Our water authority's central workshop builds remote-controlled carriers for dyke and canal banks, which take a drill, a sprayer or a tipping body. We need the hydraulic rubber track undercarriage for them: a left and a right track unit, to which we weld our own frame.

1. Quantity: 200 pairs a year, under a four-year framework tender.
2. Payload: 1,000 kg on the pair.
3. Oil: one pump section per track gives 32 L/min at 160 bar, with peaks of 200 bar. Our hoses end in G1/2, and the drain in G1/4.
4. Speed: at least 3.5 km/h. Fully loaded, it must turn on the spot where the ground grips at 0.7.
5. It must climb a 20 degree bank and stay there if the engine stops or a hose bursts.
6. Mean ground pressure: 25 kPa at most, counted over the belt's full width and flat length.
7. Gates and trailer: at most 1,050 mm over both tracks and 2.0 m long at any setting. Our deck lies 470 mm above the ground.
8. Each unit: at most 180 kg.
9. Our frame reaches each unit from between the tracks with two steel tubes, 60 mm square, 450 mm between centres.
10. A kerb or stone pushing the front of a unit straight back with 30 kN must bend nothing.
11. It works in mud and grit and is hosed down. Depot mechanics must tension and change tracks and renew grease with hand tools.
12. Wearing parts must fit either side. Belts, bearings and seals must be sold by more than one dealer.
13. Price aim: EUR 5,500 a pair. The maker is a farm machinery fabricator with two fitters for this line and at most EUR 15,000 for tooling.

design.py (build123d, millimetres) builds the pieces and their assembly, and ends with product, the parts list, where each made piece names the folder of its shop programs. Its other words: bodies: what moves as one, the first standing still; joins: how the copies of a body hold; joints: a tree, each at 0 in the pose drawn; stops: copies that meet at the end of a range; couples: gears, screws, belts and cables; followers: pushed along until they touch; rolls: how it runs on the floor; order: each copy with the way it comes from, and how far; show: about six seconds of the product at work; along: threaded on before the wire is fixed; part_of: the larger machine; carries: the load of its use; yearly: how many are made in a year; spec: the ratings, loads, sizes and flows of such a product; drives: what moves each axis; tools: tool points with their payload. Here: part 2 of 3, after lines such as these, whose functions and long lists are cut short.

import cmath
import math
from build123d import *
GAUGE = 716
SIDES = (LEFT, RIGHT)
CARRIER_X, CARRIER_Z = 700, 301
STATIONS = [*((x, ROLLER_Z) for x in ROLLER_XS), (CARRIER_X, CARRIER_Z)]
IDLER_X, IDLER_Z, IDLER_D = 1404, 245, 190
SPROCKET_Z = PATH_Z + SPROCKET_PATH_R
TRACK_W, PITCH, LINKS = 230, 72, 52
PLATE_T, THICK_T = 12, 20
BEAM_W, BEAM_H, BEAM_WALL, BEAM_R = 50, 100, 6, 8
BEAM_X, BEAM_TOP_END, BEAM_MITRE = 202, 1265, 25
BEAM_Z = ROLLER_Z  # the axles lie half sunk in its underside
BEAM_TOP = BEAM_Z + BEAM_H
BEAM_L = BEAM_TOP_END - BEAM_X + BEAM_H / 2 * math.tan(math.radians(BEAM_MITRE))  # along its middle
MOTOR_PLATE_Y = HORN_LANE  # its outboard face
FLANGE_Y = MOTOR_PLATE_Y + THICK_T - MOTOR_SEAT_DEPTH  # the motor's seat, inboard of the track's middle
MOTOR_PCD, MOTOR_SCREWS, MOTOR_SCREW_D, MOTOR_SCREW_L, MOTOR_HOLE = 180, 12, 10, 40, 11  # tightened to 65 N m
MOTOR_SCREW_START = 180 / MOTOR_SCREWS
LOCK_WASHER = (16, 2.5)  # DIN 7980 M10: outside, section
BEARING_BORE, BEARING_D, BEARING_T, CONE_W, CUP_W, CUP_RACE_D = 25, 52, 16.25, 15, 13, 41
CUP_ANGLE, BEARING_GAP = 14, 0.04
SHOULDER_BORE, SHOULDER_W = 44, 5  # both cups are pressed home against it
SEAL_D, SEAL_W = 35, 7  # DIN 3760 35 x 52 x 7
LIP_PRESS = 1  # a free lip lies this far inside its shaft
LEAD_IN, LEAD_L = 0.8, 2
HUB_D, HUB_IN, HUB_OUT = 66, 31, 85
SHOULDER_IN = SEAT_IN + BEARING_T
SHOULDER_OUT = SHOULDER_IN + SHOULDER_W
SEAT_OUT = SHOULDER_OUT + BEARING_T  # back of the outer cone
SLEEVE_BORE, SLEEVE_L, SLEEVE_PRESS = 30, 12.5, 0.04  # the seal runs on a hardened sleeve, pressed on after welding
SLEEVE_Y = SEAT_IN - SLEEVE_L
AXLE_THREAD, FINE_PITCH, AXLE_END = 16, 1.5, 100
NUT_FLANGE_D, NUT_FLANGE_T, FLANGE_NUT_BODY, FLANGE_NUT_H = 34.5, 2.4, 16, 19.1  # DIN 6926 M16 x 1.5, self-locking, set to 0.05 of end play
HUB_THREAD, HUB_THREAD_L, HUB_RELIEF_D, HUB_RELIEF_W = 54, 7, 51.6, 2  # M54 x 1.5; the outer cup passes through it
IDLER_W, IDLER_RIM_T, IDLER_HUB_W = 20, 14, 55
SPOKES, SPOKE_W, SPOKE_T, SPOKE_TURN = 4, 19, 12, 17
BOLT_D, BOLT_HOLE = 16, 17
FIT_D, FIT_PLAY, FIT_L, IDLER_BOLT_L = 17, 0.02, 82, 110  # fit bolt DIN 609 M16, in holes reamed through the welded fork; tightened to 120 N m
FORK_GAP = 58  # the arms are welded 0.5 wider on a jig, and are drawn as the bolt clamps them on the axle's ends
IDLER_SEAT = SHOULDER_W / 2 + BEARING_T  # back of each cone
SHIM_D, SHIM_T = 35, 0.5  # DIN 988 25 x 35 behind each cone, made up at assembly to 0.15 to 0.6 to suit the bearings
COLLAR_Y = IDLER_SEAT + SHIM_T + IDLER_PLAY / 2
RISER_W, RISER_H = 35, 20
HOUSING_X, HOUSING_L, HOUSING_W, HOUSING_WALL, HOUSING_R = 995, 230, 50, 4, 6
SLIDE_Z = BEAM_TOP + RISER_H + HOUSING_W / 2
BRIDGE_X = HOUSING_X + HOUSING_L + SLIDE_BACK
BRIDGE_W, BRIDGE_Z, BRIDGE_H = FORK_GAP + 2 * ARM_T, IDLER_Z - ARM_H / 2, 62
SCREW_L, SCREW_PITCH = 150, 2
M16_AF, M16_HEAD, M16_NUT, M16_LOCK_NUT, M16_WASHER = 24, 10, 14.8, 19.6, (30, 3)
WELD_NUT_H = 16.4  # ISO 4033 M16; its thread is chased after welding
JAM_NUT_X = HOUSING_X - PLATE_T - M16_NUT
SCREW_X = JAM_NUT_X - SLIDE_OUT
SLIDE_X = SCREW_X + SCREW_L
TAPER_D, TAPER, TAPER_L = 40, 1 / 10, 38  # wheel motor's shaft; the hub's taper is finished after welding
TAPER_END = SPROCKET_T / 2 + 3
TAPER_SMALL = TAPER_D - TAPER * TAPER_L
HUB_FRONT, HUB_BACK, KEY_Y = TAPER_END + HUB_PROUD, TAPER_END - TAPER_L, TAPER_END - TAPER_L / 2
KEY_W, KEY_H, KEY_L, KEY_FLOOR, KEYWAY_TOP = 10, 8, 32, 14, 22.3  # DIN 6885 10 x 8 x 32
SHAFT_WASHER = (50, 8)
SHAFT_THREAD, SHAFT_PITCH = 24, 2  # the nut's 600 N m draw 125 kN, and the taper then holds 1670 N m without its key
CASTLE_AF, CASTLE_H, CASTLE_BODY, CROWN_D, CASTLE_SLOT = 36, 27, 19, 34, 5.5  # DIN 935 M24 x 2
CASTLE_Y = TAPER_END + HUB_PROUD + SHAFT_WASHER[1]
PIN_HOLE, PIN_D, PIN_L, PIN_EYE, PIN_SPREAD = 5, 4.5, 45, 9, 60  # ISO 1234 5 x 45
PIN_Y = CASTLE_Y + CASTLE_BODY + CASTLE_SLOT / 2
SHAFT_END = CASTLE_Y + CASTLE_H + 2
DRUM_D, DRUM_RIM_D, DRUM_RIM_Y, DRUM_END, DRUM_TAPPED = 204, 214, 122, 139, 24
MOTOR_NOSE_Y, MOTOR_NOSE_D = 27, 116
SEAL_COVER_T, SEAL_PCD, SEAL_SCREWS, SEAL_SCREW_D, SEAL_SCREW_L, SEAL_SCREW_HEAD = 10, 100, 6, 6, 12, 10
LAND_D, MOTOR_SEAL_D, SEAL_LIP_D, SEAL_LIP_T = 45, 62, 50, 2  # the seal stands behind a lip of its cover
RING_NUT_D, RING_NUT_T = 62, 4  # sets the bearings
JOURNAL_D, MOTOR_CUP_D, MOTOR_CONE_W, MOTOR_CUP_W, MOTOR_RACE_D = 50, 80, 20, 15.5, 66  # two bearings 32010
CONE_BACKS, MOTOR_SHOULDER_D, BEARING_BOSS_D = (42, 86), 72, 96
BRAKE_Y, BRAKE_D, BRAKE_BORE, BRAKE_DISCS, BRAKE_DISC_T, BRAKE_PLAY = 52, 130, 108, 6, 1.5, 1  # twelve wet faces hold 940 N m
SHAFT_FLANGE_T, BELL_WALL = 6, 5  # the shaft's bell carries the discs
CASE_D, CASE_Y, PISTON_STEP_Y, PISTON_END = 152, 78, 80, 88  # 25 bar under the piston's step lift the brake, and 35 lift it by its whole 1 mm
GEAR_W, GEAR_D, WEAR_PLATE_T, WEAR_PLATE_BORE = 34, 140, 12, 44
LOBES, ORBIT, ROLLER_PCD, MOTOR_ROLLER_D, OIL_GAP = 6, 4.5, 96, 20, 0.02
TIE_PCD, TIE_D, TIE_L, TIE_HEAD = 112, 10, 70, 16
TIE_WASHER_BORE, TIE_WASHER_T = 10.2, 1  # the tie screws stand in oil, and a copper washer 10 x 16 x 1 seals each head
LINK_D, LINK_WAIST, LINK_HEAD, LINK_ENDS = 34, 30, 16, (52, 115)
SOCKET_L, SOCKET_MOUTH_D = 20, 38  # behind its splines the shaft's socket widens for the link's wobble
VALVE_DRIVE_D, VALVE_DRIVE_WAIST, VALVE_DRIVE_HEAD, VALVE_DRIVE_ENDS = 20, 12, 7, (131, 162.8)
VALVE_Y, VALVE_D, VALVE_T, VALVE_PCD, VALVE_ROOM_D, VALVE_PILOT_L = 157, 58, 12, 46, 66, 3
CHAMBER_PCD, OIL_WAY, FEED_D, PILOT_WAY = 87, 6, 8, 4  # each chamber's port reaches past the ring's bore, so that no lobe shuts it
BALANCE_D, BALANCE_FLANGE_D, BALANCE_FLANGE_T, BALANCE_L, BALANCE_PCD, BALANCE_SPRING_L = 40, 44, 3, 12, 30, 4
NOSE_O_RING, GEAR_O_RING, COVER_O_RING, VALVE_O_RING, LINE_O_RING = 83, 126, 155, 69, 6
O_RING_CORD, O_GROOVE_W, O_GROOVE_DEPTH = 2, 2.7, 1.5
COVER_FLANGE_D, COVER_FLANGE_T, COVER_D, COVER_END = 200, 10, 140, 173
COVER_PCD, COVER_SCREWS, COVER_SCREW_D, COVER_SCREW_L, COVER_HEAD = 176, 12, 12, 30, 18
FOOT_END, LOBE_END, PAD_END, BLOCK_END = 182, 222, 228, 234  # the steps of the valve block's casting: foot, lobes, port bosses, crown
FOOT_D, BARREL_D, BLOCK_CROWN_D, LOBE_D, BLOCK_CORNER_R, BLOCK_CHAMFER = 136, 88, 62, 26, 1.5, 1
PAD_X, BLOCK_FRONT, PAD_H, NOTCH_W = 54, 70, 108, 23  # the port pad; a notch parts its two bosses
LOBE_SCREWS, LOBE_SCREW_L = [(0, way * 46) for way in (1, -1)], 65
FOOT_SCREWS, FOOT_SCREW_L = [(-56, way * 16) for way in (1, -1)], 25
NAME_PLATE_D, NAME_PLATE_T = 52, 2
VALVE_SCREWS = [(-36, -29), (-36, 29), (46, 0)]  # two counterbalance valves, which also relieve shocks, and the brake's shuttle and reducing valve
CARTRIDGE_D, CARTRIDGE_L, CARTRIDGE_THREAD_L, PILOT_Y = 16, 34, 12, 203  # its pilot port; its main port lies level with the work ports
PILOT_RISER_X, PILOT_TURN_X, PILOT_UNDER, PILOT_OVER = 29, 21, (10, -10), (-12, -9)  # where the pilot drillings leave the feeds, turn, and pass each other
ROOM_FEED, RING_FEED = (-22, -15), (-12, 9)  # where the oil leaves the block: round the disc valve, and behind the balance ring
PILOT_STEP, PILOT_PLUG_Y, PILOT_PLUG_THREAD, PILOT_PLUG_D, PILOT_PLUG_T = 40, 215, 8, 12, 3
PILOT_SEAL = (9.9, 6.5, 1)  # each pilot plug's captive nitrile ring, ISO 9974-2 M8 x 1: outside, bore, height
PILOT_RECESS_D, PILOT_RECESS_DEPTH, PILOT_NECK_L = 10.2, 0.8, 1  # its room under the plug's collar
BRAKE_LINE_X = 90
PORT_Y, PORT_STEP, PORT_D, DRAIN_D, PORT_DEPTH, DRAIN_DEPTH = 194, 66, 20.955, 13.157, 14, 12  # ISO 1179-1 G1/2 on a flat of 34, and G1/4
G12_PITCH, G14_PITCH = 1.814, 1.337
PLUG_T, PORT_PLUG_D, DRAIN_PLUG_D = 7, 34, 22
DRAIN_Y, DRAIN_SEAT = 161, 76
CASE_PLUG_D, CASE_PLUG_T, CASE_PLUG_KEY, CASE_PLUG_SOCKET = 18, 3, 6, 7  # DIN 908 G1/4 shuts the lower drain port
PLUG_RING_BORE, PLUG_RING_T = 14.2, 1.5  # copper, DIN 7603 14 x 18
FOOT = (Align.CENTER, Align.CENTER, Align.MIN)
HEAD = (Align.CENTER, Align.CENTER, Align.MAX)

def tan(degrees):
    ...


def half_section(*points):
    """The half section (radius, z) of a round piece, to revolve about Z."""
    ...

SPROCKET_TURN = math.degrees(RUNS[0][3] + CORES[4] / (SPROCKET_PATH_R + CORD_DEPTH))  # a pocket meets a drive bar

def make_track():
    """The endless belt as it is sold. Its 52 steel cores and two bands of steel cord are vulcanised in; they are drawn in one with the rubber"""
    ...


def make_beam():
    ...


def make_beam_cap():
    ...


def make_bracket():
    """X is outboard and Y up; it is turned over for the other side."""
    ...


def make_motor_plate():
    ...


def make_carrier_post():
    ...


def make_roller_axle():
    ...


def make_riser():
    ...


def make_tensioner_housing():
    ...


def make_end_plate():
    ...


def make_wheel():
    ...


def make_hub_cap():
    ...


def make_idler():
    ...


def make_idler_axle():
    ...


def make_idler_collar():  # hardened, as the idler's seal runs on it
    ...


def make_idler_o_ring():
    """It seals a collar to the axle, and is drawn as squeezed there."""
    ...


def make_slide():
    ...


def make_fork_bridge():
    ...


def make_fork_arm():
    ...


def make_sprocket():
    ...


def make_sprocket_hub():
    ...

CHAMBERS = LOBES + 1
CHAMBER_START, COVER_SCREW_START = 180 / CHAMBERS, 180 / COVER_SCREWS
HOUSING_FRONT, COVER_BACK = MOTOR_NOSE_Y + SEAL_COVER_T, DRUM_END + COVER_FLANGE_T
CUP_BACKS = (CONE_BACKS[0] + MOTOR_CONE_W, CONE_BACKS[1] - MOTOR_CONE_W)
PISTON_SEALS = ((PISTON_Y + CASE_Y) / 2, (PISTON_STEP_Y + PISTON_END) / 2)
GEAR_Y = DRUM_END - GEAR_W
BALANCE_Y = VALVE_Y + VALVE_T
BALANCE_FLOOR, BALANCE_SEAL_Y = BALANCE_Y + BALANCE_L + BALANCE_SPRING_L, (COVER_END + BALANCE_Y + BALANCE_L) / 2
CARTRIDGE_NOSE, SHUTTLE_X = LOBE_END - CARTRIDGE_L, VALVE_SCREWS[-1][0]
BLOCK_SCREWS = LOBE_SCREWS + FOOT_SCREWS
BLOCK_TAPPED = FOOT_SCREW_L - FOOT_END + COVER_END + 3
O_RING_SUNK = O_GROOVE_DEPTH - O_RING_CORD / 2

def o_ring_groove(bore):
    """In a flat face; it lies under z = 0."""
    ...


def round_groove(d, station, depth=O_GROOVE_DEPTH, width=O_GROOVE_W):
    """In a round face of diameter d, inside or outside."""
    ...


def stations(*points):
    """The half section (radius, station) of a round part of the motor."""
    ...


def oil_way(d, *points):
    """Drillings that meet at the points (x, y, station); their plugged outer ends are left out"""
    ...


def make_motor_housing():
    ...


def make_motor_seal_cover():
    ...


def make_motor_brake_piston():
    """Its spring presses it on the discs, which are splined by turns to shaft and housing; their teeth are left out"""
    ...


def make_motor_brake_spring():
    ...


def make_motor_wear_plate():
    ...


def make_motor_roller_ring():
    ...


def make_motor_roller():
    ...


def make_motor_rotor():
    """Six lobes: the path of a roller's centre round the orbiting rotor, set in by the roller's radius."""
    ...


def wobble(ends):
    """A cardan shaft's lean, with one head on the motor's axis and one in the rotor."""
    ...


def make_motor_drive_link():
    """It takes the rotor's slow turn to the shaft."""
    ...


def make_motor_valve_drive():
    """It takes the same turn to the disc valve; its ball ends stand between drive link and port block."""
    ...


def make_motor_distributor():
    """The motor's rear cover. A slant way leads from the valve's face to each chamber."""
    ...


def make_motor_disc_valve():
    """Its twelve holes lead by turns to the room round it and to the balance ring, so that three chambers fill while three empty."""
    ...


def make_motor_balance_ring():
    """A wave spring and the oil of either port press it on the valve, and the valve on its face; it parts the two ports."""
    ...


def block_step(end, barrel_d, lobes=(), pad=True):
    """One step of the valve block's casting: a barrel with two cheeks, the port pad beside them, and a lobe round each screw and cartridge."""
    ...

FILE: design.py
def block_ways():
    """The block's drillings as (diameter, points): from each work port, and from each cartridge's nose."""
    first, second, shuttle = VALVE_SCREWS
    mouth, nose, under = BLOCK_FRONT - PORT_DEPTH + 1, CARTRIDGE_NOSE + 1, CARTRIDGE_NOSE - OIL_WAY
    ways = []
    for way, valve, other, shuttle_port, crossing in ((-1, first, second, PILOT_Y, [(*PILOT_UNDER, PILOT_Y)]),
                                                      (1, second, first, PORT_Y, [(*PILOT_OVER, PILOT_PLUG_Y), (*ROOM_FEED, PILOT_Y)])):
        port, pilot = way * PORT_STEP / 2, way * PILOT_STEP / 2
        ways += [(FEED_D, [(mouth, port, PORT_Y), (PILOT_RISER_X, port, PORT_Y), (*valve, PORT_Y)]),
                 (PILOT_WAY, [(SHUTTLE_X, port, PORT_Y), (SHUTTLE_X, pilot, shuttle_port), (*shuttle, shuttle_port)]),
                 (PILOT_WAY, [(PILOT_RISER_X, port, PORT_Y), (PILOT_RISER_X, pilot, PILOT_PLUG_Y)]),
                 (PILOT_WAY, [(BLOCK_FRONT, pilot, PILOT_PLUG_Y), (PILOT_TURN_X, pilot, PILOT_PLUG_Y), *crossing, (*other, PILOT_Y)])]
    return [*ways,
            (FEED_D, [(*first, nose), (*first, under), (*ROOM_FEED, under), (*ROOM_FEED, COVER_END)]),
            (FEED_D, [(*second, nose), (*second, under), (*RING_FEED, CARTRIDGE_NOSE), (*RING_FEED, BALANCE_FLOOR - 1)]),
            (PILOT_WAY, [(*shuttle, nose), (*shuttle, COVER_END)])]


def make_motor_port_block():
    """Each port feeds the motor through a counterbalance valve, which the other port's pressure opens for the return; the shuttle valve lifts the brake."""
    with BuildPart() as block:
        with Locations((0, 0, -COVER_END)):
            Cylinder(FOOT_D / 2, FOOT_END - COVER_END, align=HEAD)
        chamfer(block.edges().sort_by(Axis.Z)[0], BLOCK_CHAMFER)
        add(block_step(LOBE_END, BARREL_D, LOBE_SCREWS + VALVE_SCREWS[:2]))
        add(block_step(PAD_END, BLOCK_CROWN_D))
        add(block_step(BLOCK_END, BLOCK_CROWN_D, pad=False))
        with Locations((0, 0, -BLOCK_END)):
            Cylinder(NAME_PLATE_D / 2, NAME_PLATE_T, align=HEAD)
        with Locations(*[(x, y, -FOOT_END) for x, y in BLOCK_SCREWS]):
            Hole(TIE_D / 2 + 0.5)
        with Locations(*[(x, y, -LOBE_END) for x, y in VALVE_SCREWS]):
            Cylinder(CARTRIDGE_D / 2, CARTRIDGE_L, align=FOOT, mode=Mode.SUBTRACT)
        with Locations(Plane.YZ.offset(BLOCK_FRONT)):
            with Locations(*[(way * PORT_STEP / 2, -PORT_Y) for way in (1, -1)]):
                Cylinder(PORT_D / 2, PORT_DEPTH, align=HEAD, mode=Mode.SUBTRACT)
            with Locations(*[(way * PILOT_STEP / 2, -PILOT_PLUG_Y) for way in (1, -1)]):
                Cylinder(PILOT_PLUG_THREAD / 2, PILOT_PLUG_THREAD + 2, align=HEAD, mode=Mode.SUBTRACT)
        with Locations((0, 0, -BALANCE_FLOOR)):
            add(make_ring(BALANCE_D, VALVE_DRIVE_D, BALANCE_FLOOR - COVER_END), mode=Mode.SUBTRACT)
        for x, bore in ((0, VALVE_O_RING), (SHUTTLE_X, LINE_O_RING)):
            with Locations((x, 0, -COVER_END)):
                add(o_ring_groove(bore), mode=Mode.SUBTRACT)
        for d, points in block_ways():
            add(oil_way(d, *points), mode=Mode.SUBTRACT)
    return block.part


def make_motor_valve_cartridge():
    """It is drawn open from its nose to its main port, without its own poppet, springs and seals"""
    with BuildPart() as cartridge:
        Cylinder(CARTRIDGE_D / 2, CARTRIDGE_L, align=FOOT)
        Cylinder(TIE_D / 2, PORT_DEPTH, align=FOOT, mode=Mode.SUBTRACT)
        for station, width in ((PORT_Y, FEED_D), (PILOT_Y, PILOT_WAY)):
            add(round_groove(CARTRIDGE_D, station - LOBE_END, 2, width), mode=Mode.SUBTRACT)
        with Locations((0, 0, LOBE_END - PORT_Y - FEED_D / 2)):
            Cylinder(FEED_D / 2, CARTRIDGE_L, align=FOOT, mode=Mode.SUBTRACT)
        with Locations((0, 0, LOBE_END - PORT_Y)):
            Cylinder(OIL_WAY / 2, CARTRIDGE_D, rotation=(90, 0, 0), mode=Mode.SUBTRACT)
    return cartridge.part


def make_motor_valve_screw():
    """A cartridge's adjusting screw with its lock nut."""
    with BuildPart() as screw:
        add(hexagon(17, 8))
        Cylinder(TIE_D / 2, 22, align=FOOT)
        chamfer(screw.edges().sort_by(Axis.Z)[-1], 1)
        Cylinder(TIE_D / 2, PORT_DEPTH - 3, align=HEAD)
    return screw.part


def make_motor_pilot_plug():
    with BuildPart() as plug:
        Cylinder(PILOT_PLUG_D / 2, PILOT_PLUG_T, align=FOOT)
        Cylinder(PILOT_PLUG_THREAD / 2, PILOT_PLUG_THREAD, align=HEAD)
        with Locations((0, 0, -PILOT_NECK_L)):
            add(make_ring(PILOT_RECESS_D, PILOT_SEAL[1], PILOT_NECK_L + PILOT_RECESS_DEPTH), mode=Mode.SUBTRACT)
        with BuildSketch(Plane.XY.offset(PILOT_PLUG_T)):
            RegularPolygon(2, 6, major_radius=False)
        extrude(amount=-PILOT_PLUG_T, mode=Mode.SUBTRACT)
    return plug.part


def make_motor_case_plug():
    with BuildPart() as plug:
        Cylinder(CASE_PLUG_D / 2, CASE_PLUG_T, align=FOOT)
        Cylinder(DRAIN_D / 2, DRAIN_DEPTH, align=HEAD)
        with BuildSketch(Plane.XY.offset(CASE_PLUG_T)):
            RegularPolygon(CASE_PLUG_KEY / 2, 6, major_radius=False)
        extrude(amount=-CASE_PLUG_SOCKET, mode=Mode.SUBTRACT)
    return plug.part


def make_motor_shaft():
    nut, rear, socket = CONE_BACKS[0] - RING_NUT_T, CONE_BACKS[1], LINK_ENDS[0] - SOCKET_L / 2
    bell, bore = BRAKE_BORE / 2, LINK_D / 2 + OIL_GAP
    with BuildPart() as shaft:
        revolve(half_section((0, SHAFT_END), (SHAFT_THREAD / 2 - 1, SHAFT_END), (SHAFT_THREAD / 2, SHAFT_END - 1), (SHAFT_THREAD / 2, TAPER_END),
                             (TAPER_SMALL / 2, TAPER_END), (TAPER_D / 2, HUB_BACK), (0, HUB_BACK)), Axis.Z)
        revolve(stations((0, -HUB_BACK), (TAPER_D / 2, -HUB_BACK), (TAPER_D / 2, 1 - HUB_BACK), (LAND_D / 2, 3 - HUB_BACK), (LAND_D / 2, nut), (JOURNAL_D / 2, nut),
                         (JOURNAL_D / 2, rear), (bell - BELL_WALL, rear), (bell - BELL_WALL, BRAKE_Y + 0.5), (bell, BRAKE_Y + 0.5), (bell, rear + SHAFT_FLANGE_T),
                         (SOCKET_MOUTH_D / 2, rear + SHAFT_FLANGE_T), (bore, socket + SOCKET_L), (bore, socket), (0, socket)), Axis.Z)
        with Locations((0, 0, -rear)):
            with PolarLocations(MOTOR_CUP_D / 2, 4):  # they drain the bearings and the seal
                Cylinder(OIL_WAY / 2, SHAFT_FLANGE_T, align=HEAD, mode=Mode.SUBTRACT)
        with BuildSketch(Plane.YZ.offset(KEY_FLOOR)):
            with Locations((0, KEY_Y)):
                SlotOverall(KEY_L, KEY_W, rotation=90)
        extrude(amount=KEY_H, mode=Mode.SUBTRACT)
        with Locations((0, 0, PIN_Y)):
            Cylinder(PIN_HOLE / 2, SHAFT_THREAD, rotation=(90, 0, 0), mode=Mode.SUBTRACT)
    return shaft.part


# ---------------------------------------------------------------- standard parts
def make_ring(outside, bore, width):
    with BuildPart() as ring:
        Cylinder(outside / 2, width, align=FOOT)
        Hole(bore / 2)
    return ring.part


def make_lip_seal(shaft, outside):
    r, h, w = shaft / 2, (outside - shaft) / 2, SEAL_W
    case = [(0.93, 0), (1, 0.1), (1, 0.9), (0.93, 1), (0.76, 1), (0.72, 0.95), (0.72, 0.28)]
    lips = [(0.3, 0.28), (0.25, 0.42), (0.4, 0.6), (0.36, 0.88), (0.3, 0.95), (0.23, 0.95), (-LIP_PRESS / w, 0.72), (0.2, 0.28), (0.2, 0.18), (0, 0.1), (0, 0.04), (0.22, 0)]
    with BuildPart() as seal:
        revolve(half_section(*[(r + a * h, b * w) for a, b in case], *[(r + a * w, b * w) for a, b in lips]), Axis.Z)
    return seal.part


def make_o_ring(bore):
    with BuildPart() as ring:
        Torus((bore + O_RING_CORD) / 2, O_RING_CORD / 2)
    return ring.part


def make_bearing_cup(outside, width, race):
    """Its back lies on z = 0."""
    with BuildPart() as cup:
        revolve(half_section((race / 2, 0), (outside / 2 - LEAD_IN, 0), (outside / 2, LEAD_IN), (outside / 2, width), (race / 2 + width * tan(CUP_ANGLE), width)), Axis.Z)
    return cup.part


def make_bearing_cone(bore, total, width, cup_width, race):
    """It stands in its cup. Inner ring, rollers and cage are drawn as one"""
    r, front = bore / 2, total - width
    rollers = [(race / 2 - BEARING_GAP + z * tan(CUP_ANGLE), z) for z in (2.5, cup_width - 0.5)]
    with BuildPart() as cone:
        revolve(half_section((r, front), (r + 3, front), (r + 3, 2.5), *rollers, (r + 6.5, cup_width + 1), (r + 6.5, total), (r + LEAD_IN, total), (r, total - LEAD_IN)), Axis.Z)
    return cone.part


def make_seal_sleeve():
    with BuildPart() as sleeve:
        revolve(half_section((SLEEVE_BORE / 2 + LEAD_IN, 0), (SEAL_D / 2, 0), (SEAL_D / 2, SLEEVE_L - LEAD_L), (SEAL_D / 2 - LEAD_IN, SLEEVE_L),
                             (SLEEVE_BORE / 2, SLEEVE_L), (SLEEVE_BORE / 2, LEAD_IN)), Axis.Z)
    return sleeve.part


def make_lock_washer(outside, section):
    with BuildPart() as washer:
        Cylinder(outside / 2, section, align=FOOT)
        Hole(outside / 2 - section)
        with Locations(Location((outside / 2, 0, section / 2), (30, 0, 0))):
            Box(outside / 2, 0.12 * section + 0.1, 4 * section, mode=Mode.SUBTRACT)
    return washer.part


def hexagon(af, height):
    """A hexagon head or nut with its corners broken."""
    corner, cut = af / math.sqrt(3) + 0.01, 0.062 * af
    with BuildPart() as body:
        with BuildSketch():
            RegularPolygon(af / 2, 6, major_radius=False)
        extrude(amount=height)
        revolve(half_section((0, 0), (af / 2 - 0.1, 0), (corner, cut), (corner, height - cut), (af / 2 - 0.1, height), (0, height)), Axis.Z, mode=Mode.INTERSECT)
    return body.part


def make_nut(d, af, height):
    with BuildPart() as nut:
        add(hexagon(af, height))
        Hole(d / 2)
    return nut.part


def make_lock_nut(body, height):
    """An M16 nut with a nylon insert."""
    with BuildPart() as nut:
        add(hexagon(M16_AF, body))
        with Locations((0, 0, body)):
            Cone(0.47 * M16_AF, 0.4 * M16_AF, height - body, align=FOOT)
        Hole(BOLT_D / 2)
    return nut.part


def make_axle_nut():
    with BuildPart() as nut:
        add(make_lock_nut(FLANGE_NUT_BODY, FLANGE_NUT_H))
        revolve(half_section((AXLE_THREAD / 2, 0), (NUT_FLANGE_D / 2 - 1.3, 0), (NUT_FLANGE_D / 2, 0.6), (NUT_FLANGE_D / 2, NUT_FLANGE_T - 0.6),
                             (M16_AF / 2 - 1, 2 * NUT_FLANGE_T - 0.6), (AXLE_THREAD / 2, 2 * NUT_FLANGE_T - 0.6)), Axis.Z)
    return nut.part


def make_hexagon_bolt(length):
    with BuildPart() as bolt:
        add(hexagon(M16_AF, M16_HEAD))
        Cylinder(BOLT_D / 2, length, align=HEAD)
        chamfer(bolt.edges().sort_by(Axis.Z)[0], 0.6)
    return bolt.part


def make_fit_bolt():
    with BuildPart() as bolt:
        add(make_hexagon_bolt(IDLER_BOLT_L))
        Cylinder((FIT_D - FIT_PLAY) / 2, FIT_L, align=HEAD)
        chamfer(bolt.edges().filter_by(GeomType.CIRCLE).filter_by_position(Axis.Z, -FIT_L - 0.1, 0.1 - FIT_L).sort_by(SortBy.RADIUS)[-1], 0.4)
    return bolt.part


def make_cap_screw(d, length, head, key):
    with BuildPart() as screw:
        Cylinder(head / 2, d, align=FOOT)
        chamfer(screw.edges().sort_by(Axis.Z)[-1], d / 10)
        Cylinder(d / 2, length, align=HEAD)
        chamfer(screw.edges().sort_by(Axis.Z)[0], 0.6)
        with BuildSketch(Plane.XY.offset(d)):
            RegularPolygon(key / 2, 6, major_radius=False)
        extrude(amount=-0.55 * d, mode=Mode.SUBTRACT)
    return screw.part


def make_castle_nut():
    with BuildPart() as nut:
        add(hexagon(CASTLE_AF, CASTLE_BODY))
        Cylinder(CROWN_D / 2, CASTLE_H, align=FOOT)
        Hole(SHAFT_THREAD / 2)
        with Locations((0, 0, CASTLE_BODY)):
            with PolarLocations(0, 3, angular_range=180):
                Box(CASTLE_SLOT, 2 * CASTLE_AF, CASTLE_H, align=FOOT, mode=Mode.SUBTRACT)
    return nut.part


def make_split_pin():
    """Its legs are spread behind the nut; in the hole they are drawn as one shank"""
    shank = CROWN_D + 2
    with BuildPart() as pin:
        Cylinder(PIN_D / 2, shank, align=HEAD)
        with Locations(*[Location((0, 0, 1.5 - shank), (0, way * PIN_SPREAD, 0)) for way in (1, -1)]):
            Box(PIN_D / 2, PIN_D * 0.75, PIN_L - shank, align=HEAD)
        with Locations((0, 0, PIN_EYE / 2 - 0.5)):
            Cylinder(PIN_EYE / 2, PIN_D + 0.2, rotation=(90, 0, 0))
            Cylinder((PIN_EYE - PIN_D) / 2, 2 * PIN_D, rotation=(90, 0, 0), mode=Mode.SUBTRACT)
    return pin.part


def make_key():
    with BuildPart() as key:
        with BuildSketch():
            SlotOverall(KEY_L, KEY_W)
        extrude(amount=KEY_H)
    return key.part


def make_port_plug(thread, head):
    with BuildPart() as plug:
        Cylinder(head / 2, PLUG_T, align=FOOT)
        chamfer(plug.edges().sort_by(Axis.Z)[-1], 1.5)
        Cylinder(thread / 2, PORT_DEPTH - 4, align=HEAD)
    return plug.part


# ---------------------------------------------------------------- places
def mid(side):
    return side * GAUGE / 2


def at(side, x, z):
    """In the track's middle plane, axes as the product's."""
    return Location((x, mid(side), z))


def across(side, x, z, way=1):
    """In the track's middle plane, Z outboard (way 1) or inboard (way -1)."""
    return Location((x, mid(side), z), (-90 * side * way, 0, 0))


def along(side, x, z):
    """In the track's middle plane, Z toward the idler and X outboard."""
    return Plane((x, mid(side), z), (0, side, 0), (1, 0, 0)).location


def out(distance):
    return Pos(0, 0, distance)


def circle(d, count, start=0):
    return PolarLocations(d / 2, count, start).local_locations


FLIP = Rot(180, 0, 0)
RIB_TURNS = [20, 35, 95, 35, 10]
WHEEL_PLACES = [(side, k, way) for side in SIDES for k in range(len(STATIONS)) for way in (1, -1)]
WHEELS = [across(side, *STATIONS[k], way) for side, k, way in WHEEL_PLACES]
IDLERS = [across(side, IDLER_X, IDLER_Z) for side in SIDES]
IDLER_ENDS = [across(side, IDLER_X, IDLER_Z, way) for side in SIDES for way in (1, -1)]
MOTORS = [across(side, 0, SPROCKET_Z) for side in SIDES]
SHAFTS = [across(side, 0, SPROCKET_Z) * Rot(0, 0, -side * SPROCKET_TURN) for side in SIDES]
UPPER_DRAINS, LOWER_DRAINS = ([Location((0, mid(side) - side * DRAIN_Y, SPROCKET_Z), (turn, 0, 0)) * out(DRAIN_SEAT) for side in SIDES] for turn in (0, 180))
MOTOR_BOLTS = [motor * spot * out(-MOTOR_PLATE_Y) for motor in MOTORS for spot in circle(MOTOR_PCD, MOTOR_SCREWS, MOTOR_SCREW_START)]

if __name__ == "__main__":
    track = make_track()
    beam, beam_cap, bracket, motor_plate = make_beam(), make_beam_cap(), make_bracket(), make_motor_plate()
    carrier_post, roller_axle, riser, housing, end_plate = make_carrier_post(), make_roller_axle(), make_riser(), make_tensioner_housing(), make_end_plate()
    wheel, hub_cap = make_wheel(), make_hub_cap()
    idler, idler_axle, idler_collar, idler_shim = make_idler(), make_idler_axle(), make_idler_collar(), make_ring(SHIM_D, BEARING_BORE, SHIM_T)
    idler_o_ring = make_idler_o_ring()
    slide, fork_bridge, fork_arm = make_slide(), make_fork_bridge(), make_fork_arm()
    sprocket, sprocket_hub = make_sprocket(), make_sprocket_hub()
    motor_housing, port_block, motor_shaft = make_motor_housing(), make_motor_port_block(), make_motor_shaft()
    inner_ring, outer_ring = make_bearing_cone(BEARING_BORE, BEARING_T, CONE_W, CUP_W, CUP_RACE_D), make_bearing_cup(BEARING_D, CUP_W, CUP_RACE_D)
    lip_seal, seal_sleeve = make_lip_seal(SEAL_D, BEARING_D), make_seal_sleeve()
    axle_nut, idler_nut = make_axle_nut(), make_lock_nut(M16_NUT, M16_LOCK_NUT)
    motor_washer, motor_screw = make_lock_washer(*LOCK_WASHER), make_cap_screw(MOTOR_SCREW_D, MOTOR_SCREW_L, TIE_HEAD, 8)
    weld_nut, nut, washer = make_nut(BOLT_D, M16_AF, WELD_NUT_H), make_nut(BOLT_D, M16_AF, M16_NUT), make_ring(M16_WASHER[0], BOLT_HOLE, M16_WASHER[1])
    tension_screw, idler_bolt = make_hexagon_bolt(SCREW_L), make_fit_bolt()
    key, shaft_washer, castle_nut, split_pin = make_key(), make_ring(SHAFT_WASHER[0], SHAFT_THREAD + 1, SHAFT_WASHER[1]), make_castle_nut(), make_split_pin()
    roller_ring, motor_roller, rotor = make_motor_roller_ring(), make_motor_roller(), make_motor_rotor()
    drive_link, valve_drive = make_motor_drive_link(), make_motor_valve_drive()
    distributor, disc_valve, balance_ring = make_motor_distributor(), make_motor_disc_valve(), make_motor_balance_ring()
    balance_spring = make_ring(BALANCE_D - 1, BALANCE_PCD + PILOT_WAY + 1, BALANCE_SPRING_L)
    cartridge, valve_screw, pilot_plug = make_motor_valve_cartridge(), make_motor_valve_screw(), make_motor_pilot_plug()
    brake_disc, brake_plate = make_ring(BRAKE_D - 2 * BRAKE_PLAY, BRAKE_BORE, BRAKE_DISC_T), make_ring(BRAKE_D, BRAKE_BORE + 2 * BRAKE_PLAY, BRAKE_DISC_T)
    brake_piston, brake_spring = make_motor_brake_piston(), make_motor_brake_spring()
    cone, cup = make_bearing_cone(JOURNAL_D, MOTOR_CONE_W, MOTOR_CONE_W, MOTOR_CUP_W, MOTOR_RACE_D), make_bearing_cup(MOTOR_CUP_D, MOTOR_CUP_W, MOTOR_RACE_D)
    seal_cover, wear_plate, ring_nut = make_motor_seal_cover(), make_motor_wear_plate(), make_ring(RING_NUT_D, JOURNAL_D, RING_NUT_T)
    motor_seal, seal_screw = make_lip_seal(LAND_D, MOTOR_SEAL_D), make_cap_screw(SEAL_SCREW_D, SEAL_SCREW_L, SEAL_SCREW_HEAD, 5)
    nose_o_ring, gear_o_ring, cover_o_ring, valve_o_ring, line_o_ring = map(make_o_ring, (NOSE_O_RING, GEAR_O_RING, COVER_O_RING, VALVE_O_RING, LINE_O_RING))
    piston_o_ring, outer_o_ring, inner_o_ring = map(make_o_ring, (CASE_D - 2 * O_RING_CORD, BALANCE_D - 2 * O_RING_CORD, VALVE_DRIVE_D))
    tie_screw, cover_screw = make_cap_screw(TIE_D, TIE_L, TIE_HEAD, 8), make_cap_screw(COVER_SCREW_D, COVER_SCREW_L, COVER_HEAD, 10)
    block_screw, lobe_screw = (make_cap_screw(TIE_D, length, TIE_HEAD, 8) for length in (FOOT_SCREW_L, LOBE_SCREW_L))
    port_plug, drain_plug = make_port_plug(PORT_D, PORT_PLUG_D), make_port_plug(DRAIN_D, DRAIN_PLUG_D)
    case_plug, plug_ring = make_motor_case_plug(), make_ring(CASE_PLUG_D, PLUG_RING_BORE, PLUG_RING_T)
    tie_washer, pilot_seal = make_ring(TIE_HEAD, TIE_WASHER_BORE, TIE_WASHER_T), make_ring(*PILOT_SEAL)
    tie_heads = [place * spot * out(TIE_D - COVER_END) for place in MOTORS for spot in circle(TIE_PCD, CHAMBERS, CHAMBER_START)]
    pilot_ports = [place * Pos(BLOCK_FRONT, way * PILOT_STEP / 2, -PILOT_PLUG_Y) * Rot(0, 90, 0) for place in MOTORS for way in (1, -1)]
    motor_bearings = [place * seat for place in MOTORS for seat in (out(-CUP_BACKS[0]), out(-CUP_BACKS[1]) * FLIP)]
    wheel_bearings = [place * seat for place in WHEELS for seat in (out(SHOULDER_IN) * FLIP, out(SHOULDER_OUT))]
    idler_bearings = [place * out(SHOULDER_W / 2) for place in IDLER_ENDS]
    assembly = Compound(children=[
        *[at(side, BEAM_X, BEAM_Z + BEAM_H / 2) * beam for side in SIDES],  # Beam
        *[at(side, BEAM_X + BEAM_L, BEAM_Z + BEAM_H / 2) * Rot(0, 90 - BEAM_MITRE, 0) * beam_cap for side in SIDES],  # Beam cap
        *[at(side, BEAM_X - THICK_T / 2, SPROCKET_Z) * Rot(90, 90 * side, 0) * bracket for side in SIDES],  # Bracket

        *[place * out(-MOTOR_PLATE_Y - THICK_T) * motor_plate for place in MOTORS],  # Motor plate
        *[at(side, CARRIER_X, BEAM_TOP) * carrier_post for side in SIDES],  # Carrier post
        *[across(side, *station) * roller_axle for side in SIDES for station in STATIONS],  # Roller axle
        *[at(side, HOUSING_X, BEAM_TOP + RISER_H / 2) * riser for side in SIDES],  # Riser
        *[at(side, HOUSING_X, SLIDE_Z) * housing for side in SIDES],  # Tensioner housing
        *[along(side, HOUSING_X - PLATE_T, SLIDE_Z) * end_plate for side in SIDES],  # End plate
        *[along(side, HOUSING_X, SLIDE_Z) * weld_nut for side in SIDES],  # Weld nut
        *[place * Rot(0, 0, way * side * RIB_TURNS[k]) * wheel for place, (side, k, way) in zip(WHEELS, WHEEL_PLACES)],  # Wheel
        *[place * out(HUB_OUT) * hub_cap for place in WHEELS],  # Hub cap
        *[place * inner_ring for place in wheel_bearings + idler_bearings],  # Bearing inner ring
        *[place * outer_ring for place in wheel_bearings + idler_bearings],  # Bearing outer ring
        *[place * out(SLEEVE_Y) * seal_sleeve for place in WHEELS],  # Seal sleeve
        *[place * lip_seal for place in [p * out(HUB_IN + LEAD_IN / 2) for p in WHEELS] + [p * out(IDLER_HUB_W / 2 - LEAD_IN / 2) * FLIP for p in IDLER_ENDS]],  # Lip seal
        *[place * out(SEAT_OUT) * axle_nut for place in WHEELS],  # Axle nut
        *[at(side, SLIDE_X, SLIDE_Z) * slide for side in SIDES],  # Slide
        *[along(side, BRIDGE_X, BRIDGE_Z + BRIDGE_H / 2) * fork_bridge for side in SIDES],  # Fork bridge
        *[place * out(FORK_GAP / 2) * fork_arm for place in IDLER_ENDS],  # Fork arm
        *[place * Rot(0, 0, side * SPOKE_TURN) * idler for place, side in zip(IDLERS, SIDES)],  # Idler
        *[place * idler_axle for place in IDLERS],  # Idler axle
        *[place * out(IDLER_SEAT) * idler_shim for place in IDLER_ENDS],  # Idler shim
        *[place * out(COLLAR_Y) * idler_collar for place in IDLER_ENDS],  # Idler collar
        *[place * out(COLLAR_Y + O_GROOVE_W / 2) * idler_o_ring for place in IDLER_ENDS],  # Idler O-ring
        *[place * out(BRIDGE_W / 2) * idler_bolt for place in IDLERS],  # Idler bolt
        *[place * FLIP * out(BRIDGE_W / 2) * washer for place in IDLERS],  # Idler washer
        *[place * FLIP * out(BRIDGE_W / 2 + M16_WASHER[1]) * idler_nut for place in IDLERS],  # Idler nut
        *[along(side, SCREW_X, SLIDE_Z) * FLIP * tension_screw for side in SIDES],  # Tension screw
        *[along(side, JAM_NUT_X, SLIDE_Z) * nut for side in SIDES],  # Jam nut
        *[place * motor_housing for place in MOTORS],  # Motor housing
        *[place * port_block for place in MOTORS],  # Motor port block
        *[place * motor_shaft for place in SHAFTS],  # Motor shaft
        *[place * cup for place in motor_bearings],  # Motor bearing cup
        *[place * cone for place in motor_bearings],  # Motor bearing cone
        *[place * out(-MOTOR_NOSE_Y - SEAL_LIP_T) * FLIP * motor_seal for place in MOTORS],  # Motor seal
        *[place * out(-CONE_BACKS[0]) * ring_nut for place in MOTORS],  # Motor bearing nut
        *[place * out(-MOTOR_NOSE_Y) * seal_cover for place in MOTORS],  # Motor seal cover
        *[place * spot * out(-MOTOR_NOSE_Y - SEAL_SCREW_D) * seal_screw for place in MOTORS for spot in circle(SEAL_PCD, SEAL_SCREWS)],  # Motor seal screw
        *[place * out(-BRAKE_Y - (2 * k + 1) * BRAKE_DISC_T) * brake_disc for place in MOTORS for k in range(BRAKE_DISCS)],  # Motor brake disc
        *[place * out(-BRAKE_Y - (2 * k + 2) * BRAKE_DISC_T) * brake_plate for place in MOTORS for k in range(BRAKE_DISCS)],  # Motor brake plate
        *[place * brake_piston for place in MOTORS],  # Motor brake piston
        *[place * brake_spring for place in MOTORS],  # Motor brake spring
        *[place * out(-GEAR_Y) * wear_plate for place in MOTORS],  # Motor wear plate
        *[place * out(-HOUSING_FRONT - O_RING_SUNK) * nose_o_ring for place in MOTORS],  # Motor nose O-ring
        *[place * out(-y) * gear_o_ring for place in MOTORS for y in (PISTON_SEALS[0], GEAR_Y + O_RING_SUNK, DRUM_END - O_RING_SUNK)],  # Motor gear O-ring
        *[place * out(-PISTON_SEALS[1]) * piston_o_ring for place in MOTORS],  # Motor piston O-ring
        *[place * out(O_RING_SUNK - DRUM_END) * cover_o_ring for place in MOTORS],  # Motor cover O-ring
        *[place * out(-COVER_END - O_RING_SUNK) * valve_o_ring for place in MOTORS],  # Motor valve O-ring
        *[place * Pos(x, 0, -y) * line_o_ring for place in MOTORS for x, y in ((BRAKE_LINE_X, DRUM_END - O_RING_SUNK), (SHUTTLE_X, COVER_END + O_RING_SUNK))],  # Motor brake line O-ring
        *[place * out(-BALANCE_SEAL_Y) * outer_o_ring for place in MOTORS],  # Motor outer balance O-ring
        *[place * out(-BALANCE_SEAL_Y) * inner_o_ring for place in MOTORS],  # Motor inner balance O-ring
        *[place * out(-GEAR_Y) * roller_ring for place in MOTORS],  # Motor roller ring
        *[place * spot * out(-GEAR_Y) * motor_roller for place in MOTORS for spot in circle(ROLLER_PCD, CHAMBERS)],  # Motor roller
        *[place * Pos(ORBIT, 0, -GEAR_Y) * rotor for place in MOTORS],  # Motor rotor
        *[place * out(-LINK_ENDS[0]) * Rot(0, -wobble(LINK_ENDS), 0) * drive_link for place in MOTORS],  # Motor drive link
        *[place * Pos(ORBIT, 0, -VALVE_DRIVE_ENDS[0]) * Rot(0, wobble(VALVE_DRIVE_ENDS), 0) * valve_drive for place in MOTORS],  # Motor valve drive
        *[place * distributor for place in MOTORS],  # Motor distributor
        *[place * out(-VALVE_Y) * disc_valve for place in MOTORS],  # Motor disc valve
        *[place * out(-BALANCE_Y) * balance_ring for place in MOTORS],  # Motor balance ring
        *[place * out(-BALANCE_FLOOR) * balance_spring for place in MOTORS],  # Motor balance spring
        *[place * FLIP * tie_screw for place in tie_heads],  # Motor tie screw
        *[place * tie_washer for place in tie_heads],  # Motor tie washer
        *[place * spot * out(-COVER_BACK) * FLIP * cover_screw for place in MOTORS for spot in circle(COVER_PCD, COVER_SCREWS, COVER_SCREW_START)],  # Motor cover screw
        *[place * Pos(x, y, -FOOT_END) * FLIP * block_screw for place in MOTORS for x, y in FOOT_SCREWS],  # Motor block screw
        *[place * Pos(x, y, -LOBE_END) * FLIP * lobe_screw for place in MOTORS for x, y in LOBE_SCREWS],  # Motor lobe screw
        *[place * Pos(x, y, -LOBE_END) * cartridge for place in MOTORS for x, y in VALVE_SCREWS],  # Motor valve cartridge
        *[place * Pos(x, y, -LOBE_END) * FLIP * valve_screw for place in MOTORS for x, y in VALVE_SCREWS],  # Motor valve screw
        *[place * pilot_plug for place in pilot_ports],  # Motor pilot plug
        *[place * pilot_seal for place in pilot_ports],  # Motor pilot seal
        *[place * Pos(BLOCK_FRONT, way * PORT_STEP / 2, -PORT_Y) * Rot(0, 90, 0) * port_plug for place in MOTORS for way in (1, -1)],  # Port plug
        *[place * drain_plug for place in UPPER_DRAINS],  # Drain plug
        *[place * plug_ring for place in LOWER_DRAINS],  # Motor plug ring
        *[place * out(PLUG_RING_T) * case_plug for place in LOWER_DRAINS],  # Motor case plug
        *[place * motor_washer for place in MOTOR_BOLTS],  # Motor lock washer
        *[place * out(LOCK_WASHER[1]) * motor_screw for place in MOTOR_BOLTS],  # Motor screw
        *[place * Pos(KEY_FLOOR, 0, KEY_Y) * Rot(0, 90, 0) * key for place in SHAFTS],  # Key
        *[place * sprocket for place in SHAFTS],  # Sprocket
        *[place * sprocket_hub for place in SHAFTS],  # Sprocket hub
        *[place * out(HUB_FRONT) * shaft_washer for place in SHAFTS],  # Shaft washer
        *[place * out(CASTLE_Y) * castle_nut for place in SHAFTS],  # Castle nut
        *[place * Pos(0, CROWN_D / 2 + 0.5, PIN_Y) * Rot(-90, 0, 0) * split_pin for place in SHAFTS],  # Split pin
        *[at(side, 0, 0) * track for side in SIDES],  # Track
    ])


# ---------------------------------------------------------------- product
STEEL, PAINT = "structural steel S355", "black paint"
MOTOR = "cycloidal (orbital) hydraulic wheel motor 500 cm3, 160 bar, 32 L/min, 1080 N m, 60 rpm, with parking brake and counterbalance valves"
BEARING = "taper roller bearing 30205, 25 x 52 x 16.25, packed with lithium EP2 grease"
TRACK = "endless rubber track belt 230 x 72 x 52, with steel cores and cords"
RUBBER_GRAMS, CORE_GRAMS, CORD_GRAMS = 23500, 476, 1550  # a track's rubber, each forged core, each band of cord
RATED, PEAK, SPEED = 1080, 1350, 360  # N m at 160 and 200 bar; degrees a second
X, Y, Z = [1, 0, 0], [0, 1, 0], [0, 0, 1]


def made(name, material=STEEL, finish=PAINT, **more):
    return {name: {"folder": name.lower().replace(" ", "_"), "material": material, "finish": finish, **more}}


def thread(male, d, pitch, start, end):
    return {"male": male, "d": d, "pitch": pitch, "from": start if isinstance(start, list) else [0, 0, start], "to": end if isinstance(end, list) else [0, 0, end]}


def motor_part(name, material, finish, grams, **more):
    return {name: {"bought": MOTOR, "material": material, "finish": finish, "grams": grams, **more}}


def motor_screw_part(name, grams, d, pitch, start, end):
    return motor_part(name, "bolt steel 23MnB4", "blackened steel", grams, threads=[thread(True, d, pitch, start, end)])


def motor_o_rings(*kinds):
    return {f"Motor {kind} O-ring": {"bought": MOTOR, "material": "rubber NBR", "finish": "black rubber", "grams": grams} for kind, grams in kinds}


def ring_of_threads(d, pitch, places, start, end):
    return [thread(False, d, pitch, [p.position.X, p.position.Y, start], [p.position.X, p.position.Y, end]) for p in places]


pieces = {
    **made("Beam"), **made("Beam cap"), **made("Bracket"), **made("Motor plate"),
    **made("Carrier post"), **made("Riser"), **made("Tensioner housing"), **made("End plate"),
    **made("Roller axle", threads=[thread(True, AXLE_THREAD, FINE_PITCH, way * SEAT_OUT, way * AXLE_END) for way in (1, -1)]),
    **made("Wheel", "ductile iron", threads=[thread(False, HUB_THREAD, FINE_PITCH, HUB_OUT - HUB_THREAD_L, HUB_OUT)]),
    **made("Hub cap", "free-cutting steel 11SMnPb30", threads=[thread(True, HUB_THREAD, FINE_PITCH, -HUB_RELIEF_W, -HUB_THREAD_L)]),
    **made("Slide"), **made("Fork bridge"), **made("Fork arm"),
    **made("Idler", "ductile iron"), **made("Idler axle", "alloy steel 42CrMo4", "blackened steel"), **made("Idler collar", "steel C45", "ground steel"),
    **made("Sprocket", "wear steel 450 HB"), **made("Sprocket hub", "alloy steel 42CrMo4"),
    "Track": {"bought": TRACK, "material": "rubber NR", "finish": "#343539 rubber", "grams": RUBBER_GRAMS + LINKS * CORE_GRAMS + 2 * CORD_GRAMS},
    "Weld nut": {"bought": "high hexagon nut ISO 4033 M16, unplated", "material": "mild steel S235", "finish": "bright steel", "grams": 38, "threads": [thread(False, BOLT_D, SCREW_PITCH, 0, WELD_NUT_H)]},
    "Bearing inner ring": {"bought": BEARING, "material": "bearing steel 100Cr6", "finish": "ground steel", "grams": 100},
    "Bearing outer ring": {"bought": BEARING, "material": "bearing steel 100Cr6", "finish": "ground steel", "grams": 50},
    "Seal sleeve": {"bought": "wear sleeve 30 x 35 x 12.5, hardened to 60 HRC, plunge ground", "material": "bearing steel 100Cr6", "finish": "ground steel", "grams": 24},
    "Lip seal": {"bought": "rotary shaft seal 35 x 52 x 7, type AS, nbr", "material": "rubber", "finish": "black rubber", "grams": 17.9},
    "Axle nut": {"bought": "hexagon flange nut with nylon insert DIN 6926 M16x1.5, class 8", "material": "zinc steel", "finish": "zinc steel", "grams": 48,
                 "threads": [thread(False, AXLE_THREAD, FINE_PITCH, 0, FLANGE_NUT_H)]},
    "Idler bolt": {"bought": "hexagon fit bolt DIN 609 M16x110, shank 17, class 8.8", "material": "bolt steel 23MnB4", "finish": "zinc steel", "grams": 225,
                   "threads": [thread(True, BOLT_D, SCREW_PITCH, -FIT_L, -IDLER_BOLT_L)]},
    "Idler shim": {"bought": "shim ring 25 x 35 x 0.5, steel, DIN 988", "material": "steel strip, cold rolled", "finish": "steel", "grams": 1.85},
    "Idler O-ring": {"bought": "O-ring 24 x 2, nbr", "material": "rubber NBR", "finish": "black rubber", "grams": 0.31},
    "Idler washer": {"bought": "ISO7089 M16", "finish": "zinc steel"}, "Idler nut": {"bought": "ISO7040 M16", "finish": "zinc steel"},
    "Tension screw": {"bought": "ISO4017 M16x150", "finish": "blackened steel"}, "Jam nut": {"bought": "ISO4032 M16", "finish": "zinc steel"},
    "Motor screw": {"bought": "ISO4762 M10x40", "finish": "blackened steel"},
    "Motor lock washer": {"bought": "spring lock washer M10, DIN 7980, square section, 10.2 x 16 x 2.5", "material": "zinc steel", "finish": "zinc steel", "grams": 2},
    "Key": {"bought": "parallel key DIN6885 A 10 x 8 x 32, steel C45", "material": "steel C45", "finish": "bright steel", "grams": 18.8},
    "Shaft washer": {"bought": "hardened washer 25 x 50 x 8", "material": "steel C45", "finish": "zinc steel", "grams": 92},
    "Castle nut": {"bought": "castle nut DIN 935 M24x2, class 8", "material": "steel C45", "finish": "zinc steel", "grams": 115, "threads": [thread(False, SHAFT_THREAD, SHAFT_PITCH, 0, CASTLE_BODY)]},
    "Split pin": {"bought": "opened split pin ISO1234 5 x 45, zinc-plated steel", "material": "mild steel", "finish": "zinc steel", "grams": 7, "set": True},
    **motor_part("Motor housing", "ductile iron", PAINT, 11900, threads=[
        *ring_of_threads(MOTOR_SCREW_D, 1.5, circle(MOTOR_PCD, MOTOR_SCREWS, MOTOR_SCREW_START), -FLANGE_Y, -FLANGE_Y - DRUM_TAPPED),
        *ring_of_threads(SEAL_SCREW_D, 1, circle(SEAL_PCD, SEAL_SCREWS), -HOUSING_FRONT, -HOUSING_FRONT - SEAL_SCREW_L),
        *ring_of_threads(COVER_SCREW_D, 1.75, circle(COVER_PCD, COVER_SCREWS, COVER_SCREW_START), -DRUM_END, DRUM_TAPPED - DRUM_END)]),
    **motor_part("Motor distributor", "ductile iron", PAINT, 4000, threads=[
        *(thread(False, DRAIN_D, G14_PITCH, [0, way * DRAIN_SEAT, -DRAIN_Y], [0, way * (DRAIN_SEAT - DRAIN_DEPTH), -DRAIN_Y]) for way in (1, -1)),
        *(thread(False, TIE_D, 1.5, [x, y, -COVER_END], [x, y, BLOCK_TAPPED - COVER_END]) for x, y in BLOCK_SCREWS)]),
    **motor_part("Motor port block", "ductile iron", "#8e939a paint", 4650, threads=[
        *(thread(False, PORT_D, G12_PITCH, [BLOCK_FRONT, way * PORT_STEP / 2, -PORT_Y], [BLOCK_FRONT - PORT_DEPTH, way * PORT_STEP / 2, -PORT_Y]) for way in (1, -1)),
        *(thread(False, PILOT_PLUG_THREAD, 1, [BLOCK_FRONT, way * PILOT_STEP / 2, -PILOT_PLUG_Y], [BLOCK_FRONT - PILOT_PLUG_THREAD - 2, way * PILOT_STEP / 2, -PILOT_PLUG_Y]) for way in (1, -1)),
        *(thread(False, CARTRIDGE_D, FINE_PITCH, [x, y, -LOBE_END], [x, y, CARTRIDGE_THREAD_L + 3 - LOBE_END]) for x, y in VALVE_SCREWS)]),
    **motor_part("Motor valve cartridge", "case-hardening steel 16MnCr5", "blackened steel", 30, threads=[
        thread(True, CARTRIDGE_D, FINE_PITCH, 0, CARTRIDGE_THREAD_L), thread(False, TIE_D, 1.5, 0, PORT_DEPTH)]),
    **motor_part("Motor shaft", "case-hardening steel 16MnCr5", "ground steel", 1825, threads=[
        thread(True, SHAFT_THREAD, SHAFT_PITCH, TAPER_END, SHAFT_END), thread(True, JOURNAL_D, FINE_PITCH, RING_NUT_T - CONE_BACKS[0], -CONE_BACKS[0] - 2)]),
    **motor_part("Motor bearing nut", "steel C45", "blackened steel", 33, threads=[thread(False, JOURNAL_D, FINE_PITCH, 0, RING_NUT_T)]),
    **motor_part("Motor wear plate", "case-hardening steel 16MnCr5", "ground steel", 1500,
                 threads=ring_of_threads(TIE_D, 1.5, circle(TIE_PCD, CHAMBERS, CHAMBER_START), 0, WEAR_PLATE_T)),
    **motor_part("Motor seal cover", "ductile iron", PAINT, 520), **motor_part("Motor seal", "rubber NBR", "black rubber", 20),
    **motor_part("Motor bearing cup", "bearing steel 100Cr6", "ground steel", 125), **motor_part("Motor bearing cone", "bearing steel 100Cr6", "ground steel", 245),
    **motor_part("Motor brake disc", "sintered bronze", "brass", 44), **motor_part("Motor brake plate", "steel C45", "ground steel", 44),
    **motor_part("Motor brake piston", "ductile iron", "ground steel", 730), **motor_part("Motor brake spring", "spring steel", "blackened steel", 245),
    **motor_part("Motor roller ring", "ductile iron", "ground steel", 1550), **motor_part("Motor roller", "bearing steel 100Cr6", "ground steel", 84),
    **motor_part("Motor rotor", "case-hardening steel 16MnCr5", "ground steel", 950), **motor_part("Motor drive link", "case-hardening steel 16MnCr5", "blackened steel", 470),
    **motor_part("Motor valve drive", "case-hardening steel 16MnCr5", "blackened steel", 103), **motor_part("Motor disc valve", "case-hardening steel 16MnCr5", "ground steel", 180),
    **motor_part("Motor balance ring", "cast iron", "ground steel", 60), **motor_part("Motor balance spring", "spring steel", "bright steel", 3),
    **motor_o_rings(("nose", 1), ("gear", 1.5), ("piston", 1.8), ("cover", 1.9), ("valve", 0.8), ("brake line", 0.1), ("outer balance", 0.45), ("inner balance", 0.26)),
    **motor_screw_part("Motor seal screw", 6, SEAL_SCREW_D, 1, 0, -SEAL_SCREW_L), **motor_screw_part("Motor tie screw", 55, TIE_D, 1.5, 32 - TIE_L, -TIE_L),
    **motor_screw_part("Motor cover screw", 46, COVER_SCREW_D, 1.75, 0, -COVER_SCREW_L), **motor_screw_part("Motor block screw", 29, TIE_D, 1.5, 0, -FOOT_SCREW_L),
    **motor_screw_part("Motor lobe screw", 52, TIE_D, 1.5, 32 - LOBE_SCREW_L, -LOBE_SCREW_L),
    **motor_screw_part("Motor valve screw", 24, TIE_D, 1.5, 0, 3 - PORT_DEPTH), **motor_screw_part("Motor pilot plug", 5, PILOT_PLUG_THREAD, 1, -PILOT_NECK_L, -PILOT_PLUG_THREAD),
    **motor_part("Motor case plug", "mild steel S235", "zinc steel", 16, threads=[thread(True, DRAIN_D, G14_PITCH, 0, -DRAIN_DEPTH)]),
    **motor_part("Motor plug ring", "copper", "copper", 1.3), **motor_part("Motor tie washer", "copper", "copper", 1.1),
    **motor_part("Motor pilot seal", "rubber NBR", "black rubber", 0.05),
    **motor_part("Port plug", "HDPE", "#1f62d0 plastic", 6, threads=[thread(True, PORT_D, G12_PITCH, 0, 4 - PORT_DEPTH)]),
    **motor_part("Drain plug", "HDPE", "#1f62d0 plastic", 3, threads=[thread(True, DRAIN_D, G14_PITCH, 0, 4 - PORT_DEPTH)]),
}
bodies, joins, joints, couples, stops, drives, order, tracks = {"frame": []}, [], [], [], [], [], [], []


def put(copies, way=None, travel=None):
    step = {"put": [copies] if isinstance(copies, str) else list(copies)}
    return step if way is None else {**step, "from": way, "travel": travel}


def back(way):
    return [-v for v in way]


def bearing(k):
    return [f"Bearing outer ring-{k}", f"Bearing inner ring-{k}"]
